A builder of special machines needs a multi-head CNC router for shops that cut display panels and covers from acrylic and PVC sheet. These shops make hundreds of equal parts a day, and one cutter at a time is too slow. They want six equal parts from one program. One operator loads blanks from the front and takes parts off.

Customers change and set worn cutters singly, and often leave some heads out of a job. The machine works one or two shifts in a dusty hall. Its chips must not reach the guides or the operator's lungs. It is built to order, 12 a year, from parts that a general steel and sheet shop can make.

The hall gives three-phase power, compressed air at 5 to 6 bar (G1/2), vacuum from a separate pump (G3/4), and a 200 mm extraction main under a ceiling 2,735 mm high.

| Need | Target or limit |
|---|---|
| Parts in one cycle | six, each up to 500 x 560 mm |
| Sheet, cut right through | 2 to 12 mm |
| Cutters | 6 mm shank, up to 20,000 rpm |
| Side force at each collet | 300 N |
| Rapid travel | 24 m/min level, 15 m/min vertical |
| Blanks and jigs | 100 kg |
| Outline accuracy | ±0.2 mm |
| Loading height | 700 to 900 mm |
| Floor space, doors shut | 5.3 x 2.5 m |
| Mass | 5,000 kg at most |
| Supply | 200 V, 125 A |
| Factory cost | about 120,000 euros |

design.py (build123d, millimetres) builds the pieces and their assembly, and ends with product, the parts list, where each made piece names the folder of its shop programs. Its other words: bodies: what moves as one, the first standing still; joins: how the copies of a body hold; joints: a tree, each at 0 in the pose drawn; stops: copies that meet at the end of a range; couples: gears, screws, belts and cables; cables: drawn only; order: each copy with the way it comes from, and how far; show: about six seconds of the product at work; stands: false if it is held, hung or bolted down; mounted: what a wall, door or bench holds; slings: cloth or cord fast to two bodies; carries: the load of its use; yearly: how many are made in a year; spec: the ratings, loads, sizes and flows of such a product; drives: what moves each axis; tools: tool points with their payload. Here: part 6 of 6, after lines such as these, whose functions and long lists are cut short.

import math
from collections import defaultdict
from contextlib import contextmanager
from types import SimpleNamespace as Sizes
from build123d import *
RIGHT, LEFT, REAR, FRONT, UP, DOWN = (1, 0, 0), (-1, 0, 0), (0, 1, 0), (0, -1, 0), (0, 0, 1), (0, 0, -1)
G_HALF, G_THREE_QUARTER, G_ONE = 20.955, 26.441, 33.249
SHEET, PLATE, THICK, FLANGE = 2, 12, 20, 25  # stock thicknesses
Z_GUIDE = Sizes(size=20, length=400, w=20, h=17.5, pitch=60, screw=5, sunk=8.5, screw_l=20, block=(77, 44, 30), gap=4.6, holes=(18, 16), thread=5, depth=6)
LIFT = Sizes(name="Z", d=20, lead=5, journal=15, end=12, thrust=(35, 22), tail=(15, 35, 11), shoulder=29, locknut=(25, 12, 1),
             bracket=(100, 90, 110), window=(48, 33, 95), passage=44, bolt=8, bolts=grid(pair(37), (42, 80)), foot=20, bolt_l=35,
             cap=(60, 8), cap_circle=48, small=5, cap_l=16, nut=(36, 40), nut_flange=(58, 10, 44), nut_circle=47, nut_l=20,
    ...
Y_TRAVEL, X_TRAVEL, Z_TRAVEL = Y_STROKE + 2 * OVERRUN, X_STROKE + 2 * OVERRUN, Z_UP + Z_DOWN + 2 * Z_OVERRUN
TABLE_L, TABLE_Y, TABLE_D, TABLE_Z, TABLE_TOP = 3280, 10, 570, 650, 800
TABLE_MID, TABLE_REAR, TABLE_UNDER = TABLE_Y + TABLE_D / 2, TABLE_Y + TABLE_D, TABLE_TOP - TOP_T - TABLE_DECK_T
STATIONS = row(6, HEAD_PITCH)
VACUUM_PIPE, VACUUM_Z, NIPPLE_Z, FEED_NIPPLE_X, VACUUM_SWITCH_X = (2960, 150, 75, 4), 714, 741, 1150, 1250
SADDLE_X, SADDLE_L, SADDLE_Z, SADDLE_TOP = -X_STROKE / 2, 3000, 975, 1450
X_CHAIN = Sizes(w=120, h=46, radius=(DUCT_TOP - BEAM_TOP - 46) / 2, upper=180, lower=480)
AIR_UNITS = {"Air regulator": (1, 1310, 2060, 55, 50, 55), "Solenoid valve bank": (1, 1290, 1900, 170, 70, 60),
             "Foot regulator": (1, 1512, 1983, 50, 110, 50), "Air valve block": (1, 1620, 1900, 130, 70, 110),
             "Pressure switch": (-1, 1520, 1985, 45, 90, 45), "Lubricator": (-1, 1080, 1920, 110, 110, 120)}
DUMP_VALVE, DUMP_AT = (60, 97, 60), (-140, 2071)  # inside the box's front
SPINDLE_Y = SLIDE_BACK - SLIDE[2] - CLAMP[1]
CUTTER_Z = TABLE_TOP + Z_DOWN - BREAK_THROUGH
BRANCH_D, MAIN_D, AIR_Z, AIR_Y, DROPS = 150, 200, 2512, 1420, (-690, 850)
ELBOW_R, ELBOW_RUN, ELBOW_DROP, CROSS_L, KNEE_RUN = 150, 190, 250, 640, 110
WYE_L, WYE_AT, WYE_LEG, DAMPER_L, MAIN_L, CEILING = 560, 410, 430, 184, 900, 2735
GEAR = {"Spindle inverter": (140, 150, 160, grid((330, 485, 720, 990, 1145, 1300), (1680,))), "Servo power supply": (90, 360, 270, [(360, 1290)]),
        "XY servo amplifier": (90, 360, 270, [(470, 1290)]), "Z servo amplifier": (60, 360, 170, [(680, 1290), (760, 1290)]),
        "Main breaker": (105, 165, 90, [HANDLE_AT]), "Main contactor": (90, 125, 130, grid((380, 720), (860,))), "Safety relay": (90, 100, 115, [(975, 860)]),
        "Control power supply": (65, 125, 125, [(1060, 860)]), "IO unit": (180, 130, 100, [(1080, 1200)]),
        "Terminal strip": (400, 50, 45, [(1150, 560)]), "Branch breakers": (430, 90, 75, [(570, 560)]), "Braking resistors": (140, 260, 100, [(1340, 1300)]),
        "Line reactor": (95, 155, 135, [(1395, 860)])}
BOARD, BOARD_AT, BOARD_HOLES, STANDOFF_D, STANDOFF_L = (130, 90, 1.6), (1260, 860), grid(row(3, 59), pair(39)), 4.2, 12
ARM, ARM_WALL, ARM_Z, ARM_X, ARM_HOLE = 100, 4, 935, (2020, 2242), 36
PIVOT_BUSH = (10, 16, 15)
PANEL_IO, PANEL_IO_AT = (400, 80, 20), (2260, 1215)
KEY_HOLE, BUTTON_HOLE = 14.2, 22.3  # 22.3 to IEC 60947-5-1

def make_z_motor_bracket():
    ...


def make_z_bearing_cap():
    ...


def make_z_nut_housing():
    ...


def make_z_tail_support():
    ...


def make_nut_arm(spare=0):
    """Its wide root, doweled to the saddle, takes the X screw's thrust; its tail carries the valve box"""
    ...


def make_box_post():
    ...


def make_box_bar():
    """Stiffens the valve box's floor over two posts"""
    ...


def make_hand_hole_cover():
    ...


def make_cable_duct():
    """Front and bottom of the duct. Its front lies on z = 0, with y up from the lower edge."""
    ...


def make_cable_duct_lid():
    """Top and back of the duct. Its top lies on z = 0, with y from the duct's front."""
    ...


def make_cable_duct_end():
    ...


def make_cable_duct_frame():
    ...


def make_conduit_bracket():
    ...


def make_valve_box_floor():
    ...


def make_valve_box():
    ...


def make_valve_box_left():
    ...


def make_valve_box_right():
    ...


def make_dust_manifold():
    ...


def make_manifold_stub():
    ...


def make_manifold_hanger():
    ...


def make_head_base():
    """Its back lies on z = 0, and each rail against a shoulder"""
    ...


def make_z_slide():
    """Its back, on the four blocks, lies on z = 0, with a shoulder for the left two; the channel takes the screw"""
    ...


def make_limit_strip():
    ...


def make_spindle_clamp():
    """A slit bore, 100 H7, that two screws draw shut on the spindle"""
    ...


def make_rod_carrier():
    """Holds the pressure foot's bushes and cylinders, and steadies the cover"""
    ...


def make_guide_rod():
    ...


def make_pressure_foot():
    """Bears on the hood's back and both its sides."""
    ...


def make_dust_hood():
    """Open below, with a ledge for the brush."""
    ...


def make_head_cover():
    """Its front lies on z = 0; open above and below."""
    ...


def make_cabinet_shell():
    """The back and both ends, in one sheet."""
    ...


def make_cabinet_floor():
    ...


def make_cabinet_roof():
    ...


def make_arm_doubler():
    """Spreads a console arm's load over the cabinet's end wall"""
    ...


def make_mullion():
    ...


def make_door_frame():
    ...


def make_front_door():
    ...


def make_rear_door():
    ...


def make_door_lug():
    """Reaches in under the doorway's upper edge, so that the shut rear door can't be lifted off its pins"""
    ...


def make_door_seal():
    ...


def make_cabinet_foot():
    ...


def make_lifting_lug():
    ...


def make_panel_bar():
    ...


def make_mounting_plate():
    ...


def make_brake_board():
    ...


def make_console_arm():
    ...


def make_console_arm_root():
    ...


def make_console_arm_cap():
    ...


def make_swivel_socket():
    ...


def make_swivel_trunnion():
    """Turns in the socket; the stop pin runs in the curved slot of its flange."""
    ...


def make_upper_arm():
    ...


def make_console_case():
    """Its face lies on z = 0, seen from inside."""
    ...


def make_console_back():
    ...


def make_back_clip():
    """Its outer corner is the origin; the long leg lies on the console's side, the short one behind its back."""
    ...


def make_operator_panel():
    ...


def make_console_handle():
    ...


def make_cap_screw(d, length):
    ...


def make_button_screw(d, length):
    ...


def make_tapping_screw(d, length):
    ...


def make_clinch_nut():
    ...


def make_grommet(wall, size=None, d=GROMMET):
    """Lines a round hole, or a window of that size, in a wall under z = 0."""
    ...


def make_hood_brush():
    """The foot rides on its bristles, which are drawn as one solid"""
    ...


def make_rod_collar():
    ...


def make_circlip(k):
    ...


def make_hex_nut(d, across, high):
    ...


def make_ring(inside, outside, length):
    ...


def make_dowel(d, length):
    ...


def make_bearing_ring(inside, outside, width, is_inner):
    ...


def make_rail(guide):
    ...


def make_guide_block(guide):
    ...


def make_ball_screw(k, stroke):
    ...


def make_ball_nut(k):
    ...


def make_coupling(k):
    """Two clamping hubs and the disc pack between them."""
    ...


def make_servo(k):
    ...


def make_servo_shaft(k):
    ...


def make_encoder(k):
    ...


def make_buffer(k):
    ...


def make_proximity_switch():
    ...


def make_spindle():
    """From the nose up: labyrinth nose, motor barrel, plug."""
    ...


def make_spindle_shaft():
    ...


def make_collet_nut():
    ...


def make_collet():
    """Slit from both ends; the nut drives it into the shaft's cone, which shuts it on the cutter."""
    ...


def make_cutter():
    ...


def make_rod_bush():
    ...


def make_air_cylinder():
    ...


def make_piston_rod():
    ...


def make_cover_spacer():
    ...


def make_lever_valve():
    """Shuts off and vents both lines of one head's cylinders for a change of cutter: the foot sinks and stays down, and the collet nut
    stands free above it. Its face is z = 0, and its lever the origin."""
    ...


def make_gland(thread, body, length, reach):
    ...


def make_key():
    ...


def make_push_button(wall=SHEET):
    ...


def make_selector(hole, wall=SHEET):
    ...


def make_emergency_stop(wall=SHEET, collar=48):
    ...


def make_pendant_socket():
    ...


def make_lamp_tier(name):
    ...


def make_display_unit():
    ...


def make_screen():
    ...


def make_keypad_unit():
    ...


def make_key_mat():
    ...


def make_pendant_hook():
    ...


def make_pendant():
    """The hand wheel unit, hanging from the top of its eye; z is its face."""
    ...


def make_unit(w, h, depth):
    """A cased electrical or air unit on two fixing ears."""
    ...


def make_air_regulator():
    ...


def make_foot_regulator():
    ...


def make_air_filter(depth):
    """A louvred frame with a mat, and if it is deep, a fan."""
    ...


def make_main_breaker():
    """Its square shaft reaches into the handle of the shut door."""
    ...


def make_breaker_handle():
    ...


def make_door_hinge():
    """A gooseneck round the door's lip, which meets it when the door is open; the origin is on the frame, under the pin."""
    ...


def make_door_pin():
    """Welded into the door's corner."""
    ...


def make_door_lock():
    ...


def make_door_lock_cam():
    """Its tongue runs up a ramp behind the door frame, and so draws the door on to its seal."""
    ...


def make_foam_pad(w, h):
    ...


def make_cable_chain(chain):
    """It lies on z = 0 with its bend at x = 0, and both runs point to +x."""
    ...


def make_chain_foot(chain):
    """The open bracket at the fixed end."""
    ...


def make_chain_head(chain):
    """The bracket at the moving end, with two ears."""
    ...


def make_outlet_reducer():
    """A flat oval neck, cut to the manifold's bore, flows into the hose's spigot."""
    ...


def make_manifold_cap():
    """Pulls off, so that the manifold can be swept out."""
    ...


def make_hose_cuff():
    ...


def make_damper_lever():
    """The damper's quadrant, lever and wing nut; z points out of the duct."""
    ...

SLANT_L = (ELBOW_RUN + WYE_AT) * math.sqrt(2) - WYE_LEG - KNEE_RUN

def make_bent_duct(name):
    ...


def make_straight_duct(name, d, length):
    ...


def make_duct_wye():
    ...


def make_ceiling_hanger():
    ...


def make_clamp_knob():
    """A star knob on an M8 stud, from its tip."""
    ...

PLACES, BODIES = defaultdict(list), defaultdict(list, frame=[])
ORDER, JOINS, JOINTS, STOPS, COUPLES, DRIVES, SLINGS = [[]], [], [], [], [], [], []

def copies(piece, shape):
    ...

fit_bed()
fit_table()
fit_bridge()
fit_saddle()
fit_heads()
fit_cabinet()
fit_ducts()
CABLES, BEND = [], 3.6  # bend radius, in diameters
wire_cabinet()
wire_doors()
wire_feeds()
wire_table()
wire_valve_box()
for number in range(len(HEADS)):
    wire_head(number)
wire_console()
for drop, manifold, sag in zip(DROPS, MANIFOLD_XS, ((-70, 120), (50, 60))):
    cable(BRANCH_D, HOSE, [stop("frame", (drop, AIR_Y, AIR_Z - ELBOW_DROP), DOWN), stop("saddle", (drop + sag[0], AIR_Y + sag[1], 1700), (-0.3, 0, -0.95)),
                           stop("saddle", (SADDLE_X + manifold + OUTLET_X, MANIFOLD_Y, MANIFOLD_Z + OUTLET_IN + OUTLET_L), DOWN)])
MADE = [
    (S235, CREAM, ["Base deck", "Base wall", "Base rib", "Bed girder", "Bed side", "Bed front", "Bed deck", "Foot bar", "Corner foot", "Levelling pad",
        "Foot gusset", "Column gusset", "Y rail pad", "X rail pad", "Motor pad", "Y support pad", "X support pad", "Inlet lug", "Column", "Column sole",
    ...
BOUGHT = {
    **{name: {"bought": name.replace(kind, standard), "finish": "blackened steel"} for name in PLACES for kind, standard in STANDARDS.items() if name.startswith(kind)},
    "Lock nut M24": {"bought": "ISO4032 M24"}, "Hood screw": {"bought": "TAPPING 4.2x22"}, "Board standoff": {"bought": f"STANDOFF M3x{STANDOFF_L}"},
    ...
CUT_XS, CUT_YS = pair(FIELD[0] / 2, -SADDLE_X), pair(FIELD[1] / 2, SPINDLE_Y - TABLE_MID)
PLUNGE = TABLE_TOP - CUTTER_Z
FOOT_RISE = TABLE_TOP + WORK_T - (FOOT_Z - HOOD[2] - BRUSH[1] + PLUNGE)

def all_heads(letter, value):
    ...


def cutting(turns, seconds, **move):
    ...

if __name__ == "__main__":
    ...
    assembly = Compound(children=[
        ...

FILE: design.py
        *copies("Nut arm", make_nut_arm()),  # Nut arm
        *copies("Box post", make_box_post()),  # Box post
        *copies("Dust manifold", make_dust_manifold()),  # Dust manifold
        *copies("Manifold stub", make_manifold_stub()),  # Manifold stub
        *copies("Manifold cap", make_manifold_cap()),  # Manifold cap
        *copies("Outlet reducer", make_outlet_reducer()),  # Outlet reducer
        *copies("Manifold hanger", make_manifold_hanger()),  # Manifold hanger
        *copies("Cap screw M10x60", make_cap_screw(10, 60)),  # Cap screw M10x60
        *copies("Head base", make_head_base()),  # Head base
        *copies("Z rail", make_rail(Z_GUIDE)),  # Z rail
        *copies("Cap screw M5x20", make_cap_screw(5, 20)),  # Cap screw M5x20
        *copies("Z guide block", make_guide_block(Z_GUIDE)),  # Z guide block
        *copies("Cable duct", make_cable_duct()),  # Cable duct
        *copies("Clinch nut", make_clinch_nut()),  # Clinch nut
        *copies("Cable duct frame", make_cable_duct_frame()),  # Cable duct frame
        *copies("Cable duct end", make_cable_duct_end()),  # Cable duct end
        *copies("Sheet screw", make_tapping_screw(4.8, 13)),  # Sheet screw
        *copies("Conduit bracket", make_conduit_bracket()),  # Conduit bracket
        *copies("Cap screw M5x16", make_cap_screw(5, 16)),  # Cap screw M5x16
        *copies("Spindle conduit gland", make_gland(G_ONE, 42, 22, 16)),  # Spindle conduit gland
        *copies("Servo conduit gland", make_gland(G_HALF, 28, 22, 16)),  # Servo conduit gland
        *copies("Cap screw M5x30", make_cap_screw(5, 30)),  # Cap screw M5x30
        *copies("Cable duct lid", make_cable_duct_lid()),  # Cable duct lid
        *copies("Hand hole cover", make_hand_hole_cover()),  # Hand hole cover
        *copies("X chain foot", make_chain_foot(X_CHAIN)),  # X chain foot
        *copies("X cable chain", make_cable_chain(X_CHAIN)),  # X cable chain
        *copies("X chain head", make_chain_head(X_CHAIN)),  # X chain head
        *copies("Valve box floor", make_valve_box_floor()),  # Valve box floor
        *copies("Box bar", make_box_bar()),  # Box bar
        *copies("Cap screw M6x35", make_cap_screw(6, 35)),  # Cap screw M6x35
        *copies("Valve box", make_valve_box()),  # Valve box
        *copies("Valve box left", make_valve_box_left()),  # Valve box left
        *copies("Valve box right", make_valve_box_right()),  # Valve box right
        *copies("Air regulator", make_air_regulator()),  # Air regulator
        *copies("Foot regulator", make_foot_regulator()),  # Foot regulator
        *copies("Air dump valve", make_unit(*DUMP_VALVE)),  # Air dump valve
        *copies("Button screw M5x12", make_button_screw(5, 12)),  # Button screw M5x12
        *copies("Nut M5", make_hex_nut(5, 8, 4.7)),  # Nut M5
        *copies("Solenoid valve bank", make_unit(*AIR_UNITS["Solenoid valve bank"][3:])),  # Solenoid valve bank
        *copies("Pressure switch", make_unit(*AIR_UNITS["Pressure switch"][3:])),  # Pressure switch
        *copies("Air valve block", make_unit(*AIR_UNITS["Air valve block"][3:])),  # Air valve block
        *copies("Lubricator", make_unit(*AIR_UNITS["Lubricator"][3:])),  # Lubricator
        *copies("Z ball screw", make_ball_screw(LIFT, Z_TRAVEL)),  # Z ball screw
        *copies("Z ball nut", make_ball_nut(LIFT)),  # Z ball nut
        *copies("Z nut housing", make_z_nut_housing()),  # Z nut housing
        *copies("Z bearing cap", make_z_bearing_cap()),  # Z bearing cap
        *copies("Z thrust bearing inner", make_bearing_ring(LIFT.journal, *LIFT.thrust, True)),  # Z thrust bearing inner
        *copies("Z thrust bearing outer", make_bearing_ring(LIFT.journal, *LIFT.thrust, False)),  # Z thrust bearing outer
        *copies("Z bearing locknut", make_ring(LIFT.journal, *LIFT.locknut[:2])),  # Z bearing locknut
        *copies("Z motor bracket", make_z_motor_bracket()),  # Z motor bracket
        *copies("Z buffer", make_buffer(LIFT)),  # Z buffer
        *copies("Z coupling", make_coupling(LIFT)),  # Z coupling
        *copies("Z servo", make_servo(LIFT)),  # Z servo
        *copies("Z servo shaft", make_servo_shaft(LIFT)),  # Z servo shaft
        *copies("Z encoder", make_encoder(LIFT)),  # Z encoder
        *copies("Cap screw M6x20", make_cap_screw(6, 20)),  # Cap screw M6x20
        *copies("Z tail bearing inner", make_bearing_ring(*LIFT.tail, True)),  # Z tail bearing inner
        *copies("Z tail bearing outer", make_bearing_ring(*LIFT.tail, False)),  # Z tail bearing outer
        *copies("Z circlip", make_circlip(LIFT)),  # Z circlip
        *copies("Z tail support", make_z_tail_support()),  # Z tail support
        *copies("Z slide", make_z_slide()),  # Z slide
        *copies("Limit strip", make_limit_strip()),  # Limit strip
        *copies("Z limit switch", make_proximity_switch()),  # Z limit switch
        *copies("Spindle clamp", make_spindle_clamp()),  # Spindle clamp
        *copies("Rod carrier", make_rod_carrier()),  # Rod carrier
        *copies("Spindle motor", make_spindle()),  # Spindle motor
        *copies("Spindle shaft", make_spindle_shaft()),  # Spindle shaft
        *copies("Cap screw M8x40", make_cap_screw(8, 40)),  # Cap screw M8x40
        *copies("Rod bush", make_rod_bush()),  # Rod bush
        *copies("Air cylinder", make_air_cylinder()),  # Air cylinder
        *copies("Piston rod", make_piston_rod()),  # Piston rod
        *copies("Guide rod", make_guide_rod()),  # Guide rod
        *copies("Rod collar", make_rod_collar()),  # Rod collar
        *copies("Pressure foot", make_pressure_foot()),  # Pressure foot
        *copies("Dust hood", make_dust_hood()),  # Dust hood
        *copies("Hood brush", make_hood_brush()),  # Hood brush
        *copies("Hood screw", make_tapping_screw(4.2, 22)),  # Hood screw
        *copies("Collet", make_collet()),  # Collet
        *copies("Collet nut", make_collet_nut()),  # Collet nut
        *copies("Cutter", make_cutter()),  # Cutter
        *copies("Cover spacer", make_cover_spacer()),  # Cover spacer
        *copies("Head cover", make_head_cover()),  # Head cover
        *copies("Lever valve", make_lever_valve()),  # Lever valve
        *copies("Cabinet shell", make_cabinet_shell()),  # Cabinet shell
        *copies("Arm doubler", make_arm_doubler()),  # Arm doubler
        *copies("Cabinet floor", make_cabinet_floor()),  # Cabinet floor
        *copies("Cabinet roof", make_cabinet_roof()),  # Cabinet roof
        *copies("Cabinet foot", make_cabinet_foot()),  # Cabinet foot
        *copies("Lifting lug", make_lifting_lug()),  # Lifting lug
        *copies("Panel bar", make_panel_bar()),  # Panel bar
        *copies("Console arm root", make_console_arm_root()),  # Console arm root
        *copies("Console arm", make_console_arm()),  # Console arm
        *copies("Console arm cap", make_console_arm_cap()),  # Console arm cap
        *copies("Swivel socket", make_swivel_socket()),  # Swivel socket
        *copies("Door frame", make_door_frame()),  # Door frame
        *copies("Mullion", make_mullion()),  # Mullion
        *copies("Arm grommet", make_grommet(ARM_WALL, d=ARM_HOLE)),  # Arm grommet
        *copies("Cable grommet", make_grommet(SHEET)),  # Cable grommet
        *copies("Mounting plate", make_mounting_plate()),  # Mounting plate
        *copies("Board standoff", make_ring(3, STANDOFF_D, STANDOFF_L)),  # Board standoff
        *copies("Spindle inverter", make_unit(*GEAR["Spindle inverter"][:3])),  # Spindle inverter
        *copies("Servo power supply", make_unit(*GEAR["Servo power supply"][:3])),  # Servo power supply
        *copies("XY servo amplifier", make_unit(*GEAR["XY servo amplifier"][:3])),  # XY servo amplifier
        *copies("Z servo amplifier", make_unit(*GEAR["Z servo amplifier"][:3])),  # Z servo amplifier
        *copies("Main breaker", make_main_breaker()),  # Main breaker
        *copies("Main contactor", make_unit(*GEAR["Main contactor"][:3])),  # Main contactor
        *copies("Safety relay", make_unit(*GEAR["Safety relay"][:3])),  # Safety relay
        *copies("Control power supply", make_unit(*GEAR["Control power supply"][:3])),  # Control power supply
        *copies("IO unit", make_unit(*GEAR["IO unit"][:3])),  # IO unit
        *copies("Terminal strip", make_unit(*GEAR["Terminal strip"][:3])),  # Terminal strip
        *copies("Branch breakers", make_unit(*GEAR["Branch breakers"][:3])),  # Branch breakers
        *copies("Braking resistors", make_unit(*GEAR["Braking resistors"][:3])),  # Braking resistors
        *copies("Line reactor", make_unit(*GEAR["Line reactor"][:3])),  # Line reactor
        *copies("Brake board", make_brake_board()),  # Brake board
        *copies("Cap screw M3x8", make_cap_screw(3, 8)),  # Cap screw M3x8
        *copies("Supply gland", make_gland(50, 60, 70, 12)),  # Supply gland
        *copies("Supply gland nut", make_hex_nut(50, 60, 7)),  # Supply gland nut
        *copies("Inlet filter", make_air_filter(15)),  # Inlet filter
        *copies("Cap screw M8x16", make_cap_screw(8, 16)),  # Cap screw M8x16
        *copies("Stop pin", make_dowel(10, 20)),  # Stop pin
        *copies("Console case", make_console_case()),  # Console case
        *copies("Swivel trunnion", make_swivel_trunnion()),  # Swivel trunnion
        *copies("Console handle", make_console_handle()),  # Console handle
        *copies("Display unit", make_display_unit()),  # Display unit
        *copies("Screen", make_screen()),  # Screen
        *copies("Keypad unit", make_keypad_unit()),  # Keypad unit
        *copies("Key mat", make_key_mat()),  # Key mat
        *copies("Operator panel", make_operator_panel()),  # Operator panel
        *copies("Panel screw", make_tapping_screw(4.2, 13)),  # Panel screw
        *copies("Green key", make_key()),  # Green key
        *copies("Red key", make_key()),  # Red key
        *copies("Blue key", make_key()),  # Blue key
        *copies("Black key", make_key()),  # Black key
        *copies("White key", make_key()),  # White key
        *copies("Rotary switch", make_selector(KEY_HOLE)),  # Rotary switch
        *copies("Emergency stop button", make_emergency_stop()),  # Emergency stop button
        *copies("Key switch", make_selector(BUTTON_HOLE)),  # Key switch
        *copies("Reset button", make_push_button()),  # Reset button
        *copies("Pendant socket", make_pendant_socket()),  # Pendant socket
        *copies("Lamp tower base", make_lamp_tier("Lamp tower base")),  # Lamp tower base
        *copies("Green lamp", make_lamp_tier("Green lamp")),  # Green lamp
        *copies("Amber lamp", make_lamp_tier("Amber lamp")),  # Amber lamp
        *copies("Red lamp", make_lamp_tier("Red lamp")),  # Red lamp
        *copies("Console back", make_console_back()),  # Console back
        *copies("Back clip", make_back_clip()),  # Back clip
        *copies("Panel IO module", make_unit(*PANEL_IO)),  # Panel IO module
        *copies("Console corner pad", make_foam_pad(34, 168)),  # Console corner pad
        *copies("Pivot bush", make_ring(*PIVOT_BUSH)),  # Pivot bush
        *copies("Upper arm", make_upper_arm()),  # Upper arm
        *copies("Clamp knob", make_clamp_knob()),  # Clamp knob
        *copies("Pendant hook", make_pendant_hook()),  # Pendant hook
        *copies("Pendant", make_pendant()),  # Pendant
        *copies("Door seal", make_door_seal()),  # Door seal
        *copies("Door hinge", make_door_hinge()),  # Door hinge
        *copies("Front door", make_front_door()),  # Front door
        *copies("Door pin", make_door_pin()),  # Door pin
        *copies("Door lock", make_door_lock()),  # Door lock
        *copies("Door lock cam", make_door_lock_cam()),  # Door lock cam
        *copies("Door lock bezel", make_ring(22, 28, 5)),  # Door lock bezel
        *copies("Filter fan", make_air_filter(60)),  # Filter fan
        *copies("Breaker handle", make_breaker_handle()),  # Breaker handle
        *copies("Rear door", make_rear_door()),  # Rear door
        *copies("Door lug", make_door_lug()),  # Door lug
        *copies("Duct wye", make_duct_wye()),  # Duct wye
        *copies("Duct knee", make_bent_duct("Duct knee")),  # Duct knee
        *copies("Slant duct", make_straight_duct("Slant duct", BRANCH_D, SLANT_L)),  # Slant duct
        *copies("Cross duct", make_straight_duct("Cross duct", BRANCH_D, CROSS_L)),  # Cross duct
        *copies("Duct elbow", make_bent_duct("Duct elbow")),  # Duct elbow
        *copies("Hose cuff", make_hose_cuff()),  # Hose cuff
        *copies("Duct damper", make_straight_duct("Duct damper", MAIN_D, DAMPER_L)),  # Duct damper
        *copies("Damper lever", make_damper_lever()),  # Damper lever
        *copies("Main duct", make_straight_duct("Main duct", MAIN_D, MAIN_L)),  # Main duct
        *copies("Ceiling hanger", make_ceiling_hanger()),  # Ceiling hanger
    ])

product = {
    "name": "Six-head CNC router",
    "yearly": 12,
    "pieces": {**{name: {"folder": name.lower().replace(" ", "_"), "material": material, "finish": finish} for material, finish, names in MADE for name in names}, **BOUGHT},
    "bodies": BODIES,
    "joins": JOINS,
    "joints": JOINTS,
    "stops": STOPS,
    "couples": COUPLES,
    "slings": SLINGS,
    "drives": DRIVES,
    "tools": [{"on": "Vacuum plate-2", "at": [STATIONS[3] + 24, TABLE_MID + 24, TABLE_TOP], "payload_kg": 100},
              *({"on": f"Cutter-{k + 1}", "at": [SADDLE_X + x, SPINDLE_Y, CUTTER_Z], "payload_kg": 0} for k, x in enumerate(STATIONS))],

    # Rails: 200 V three-phase, 125 A (111 A at full load: spindles 84, servo supply 25, control 2), from the shop by the roof conduit to the main
    #   breaker (125 A), and through two contactors in series to the branch breakers, all in 50 mm2 cores for 90 C; from there 4 mm2 to each
    #   inverter (25 A) and 10 mm2 through the line reactor to the servo supply (50 A); the control power supply and the servo supply's own
    #   control input have their breaker (6 A) ahead of the contactors;
    #   283 V DC link, 40 A, by two 10 mm2 cores to each of the three amplifiers; 24 V, 10 A, from the control power supply to the terminal strip.
    # Spindles 1-6 (14 A) and their thermistors: one inverter (17 A) and braking resistor each, by an 11 mm cable through the X chain and the thick conduit.
    # X and Y servos (10 A, 27 peak): XY amplifier (40 A peak), by 12 mm cables; their encoders by 7 mm cables.
    # Z servos 1-6 (3 A, 11 peak): two Z amplifiers (20 A peak), by 9 mm cables through the X chain and the thin conduit; their encoders by 6 mm cables.
    # Z brakes (24 V, 0.3 A each): brake board, by a 4 mm lead to the motor plug and a pair in the motor cable.
    # Overtravel switches (4 mm leads), Z limit switches (3 mm), air valves, pressure switch and lubricator (5 mm): IO unit. Fan: terminal strip, by a 4 mm lead.
    # Vacuum valves, their buttons, the vacuum switch and the pump switch: table distributor, and from there the IO unit, by a 12 mm cable through
    #   the Y chain. Lost vacuum stops feed and spindles. The pump has its own starter on the shop's wall, which takes a contact from the terminal strip.
    # Keys, dials, lamps and pendant: panel IO module, fed by the 20 mm floor cable; the CNC reaches the amplifiers by the 16 mm servo bus.
    # Each of the three stop buttons has its own lead to the safety relay; the console's also carries the reset button. At once the relay commands
    #   servos and inverters to brake, tells the IO unit, and drops the air dump valve; after its delay it takes away the torque of all nine drives,
    #   and drops both contactors, whose mirror contacts it watches, and one relay of the brake board.
    # Air: 6 bar lifts the feet; the foot regulator's 0.5 bar (49 N) and their weight (43 N) lay the brushes on the work.
    # Earth: the supply's to the earth bar, and from there a wire to a stud on the base, the cabinet and each door, and a core in each motor cable.
    "cables": CABLES,
    "order": ORDER[0],
    "show": [cutting(2, 1.8, Y=CUT_YS[1], X=CUT_XS[0]), cutting(4, 0.8, **all_heads("Z", PLUNGE), **all_heads("P", FOOT_RISE)),
             cutting(7, 1.3, X=CUT_XS[1]), cutting(10, 1.4, Y=CUT_YS[0]), cutting(13, 1.3, X=CUT_XS[0]), cutting(16, 1.4, Y=CUT_YS[1]),
             cutting(18, 0.7, **all_heads("Z", 0), **all_heads("P", 0)), cutting(19, 1.8, X=0, Y=0)],
    # 100 kg of blanks and jigs, and the six feet
    "carries": [{"on": ["Vacuum plate-1", "Vacuum plate-2"], "newtons": 1600}],
    # The machine stands free on its pads and the cabinet's feet; only the ducts are held, by the ceiling
    "stands": False,
    "mounted": [f"{piece}-{k + 1}" for piece in ("Levelling pad", "Cabinet foot", "Ceiling hanger") for k in range(len(PLACES[piece]))],
    "spec": {"grams": 4500000, "volts": 200, "watts": 30000, "mates": [["Vacuum lug-1", "G3/4"], ["Inlet lug-1", "G1/2"]],
             "loads": [{"on": "Collet nut-1", "newtons": 300, "way": list(RIGHT)}],
             "flows": [{"of": "air", "in": [FEED_NIPPLE_X, TABLE_REAR - 40, NIPPLE_Z], "out": [STATIONS[5], TABLE_REAR - 40, NIPPLE_Z], "bore": 10},
                       {"of": "air", "in": [STATIONS[5], TABLE_MID, TABLE_TOP - 5], "out": [STATIONS[5], TABLE_MID + 35, NIPPLE_Z], "bore": 10}]},
}
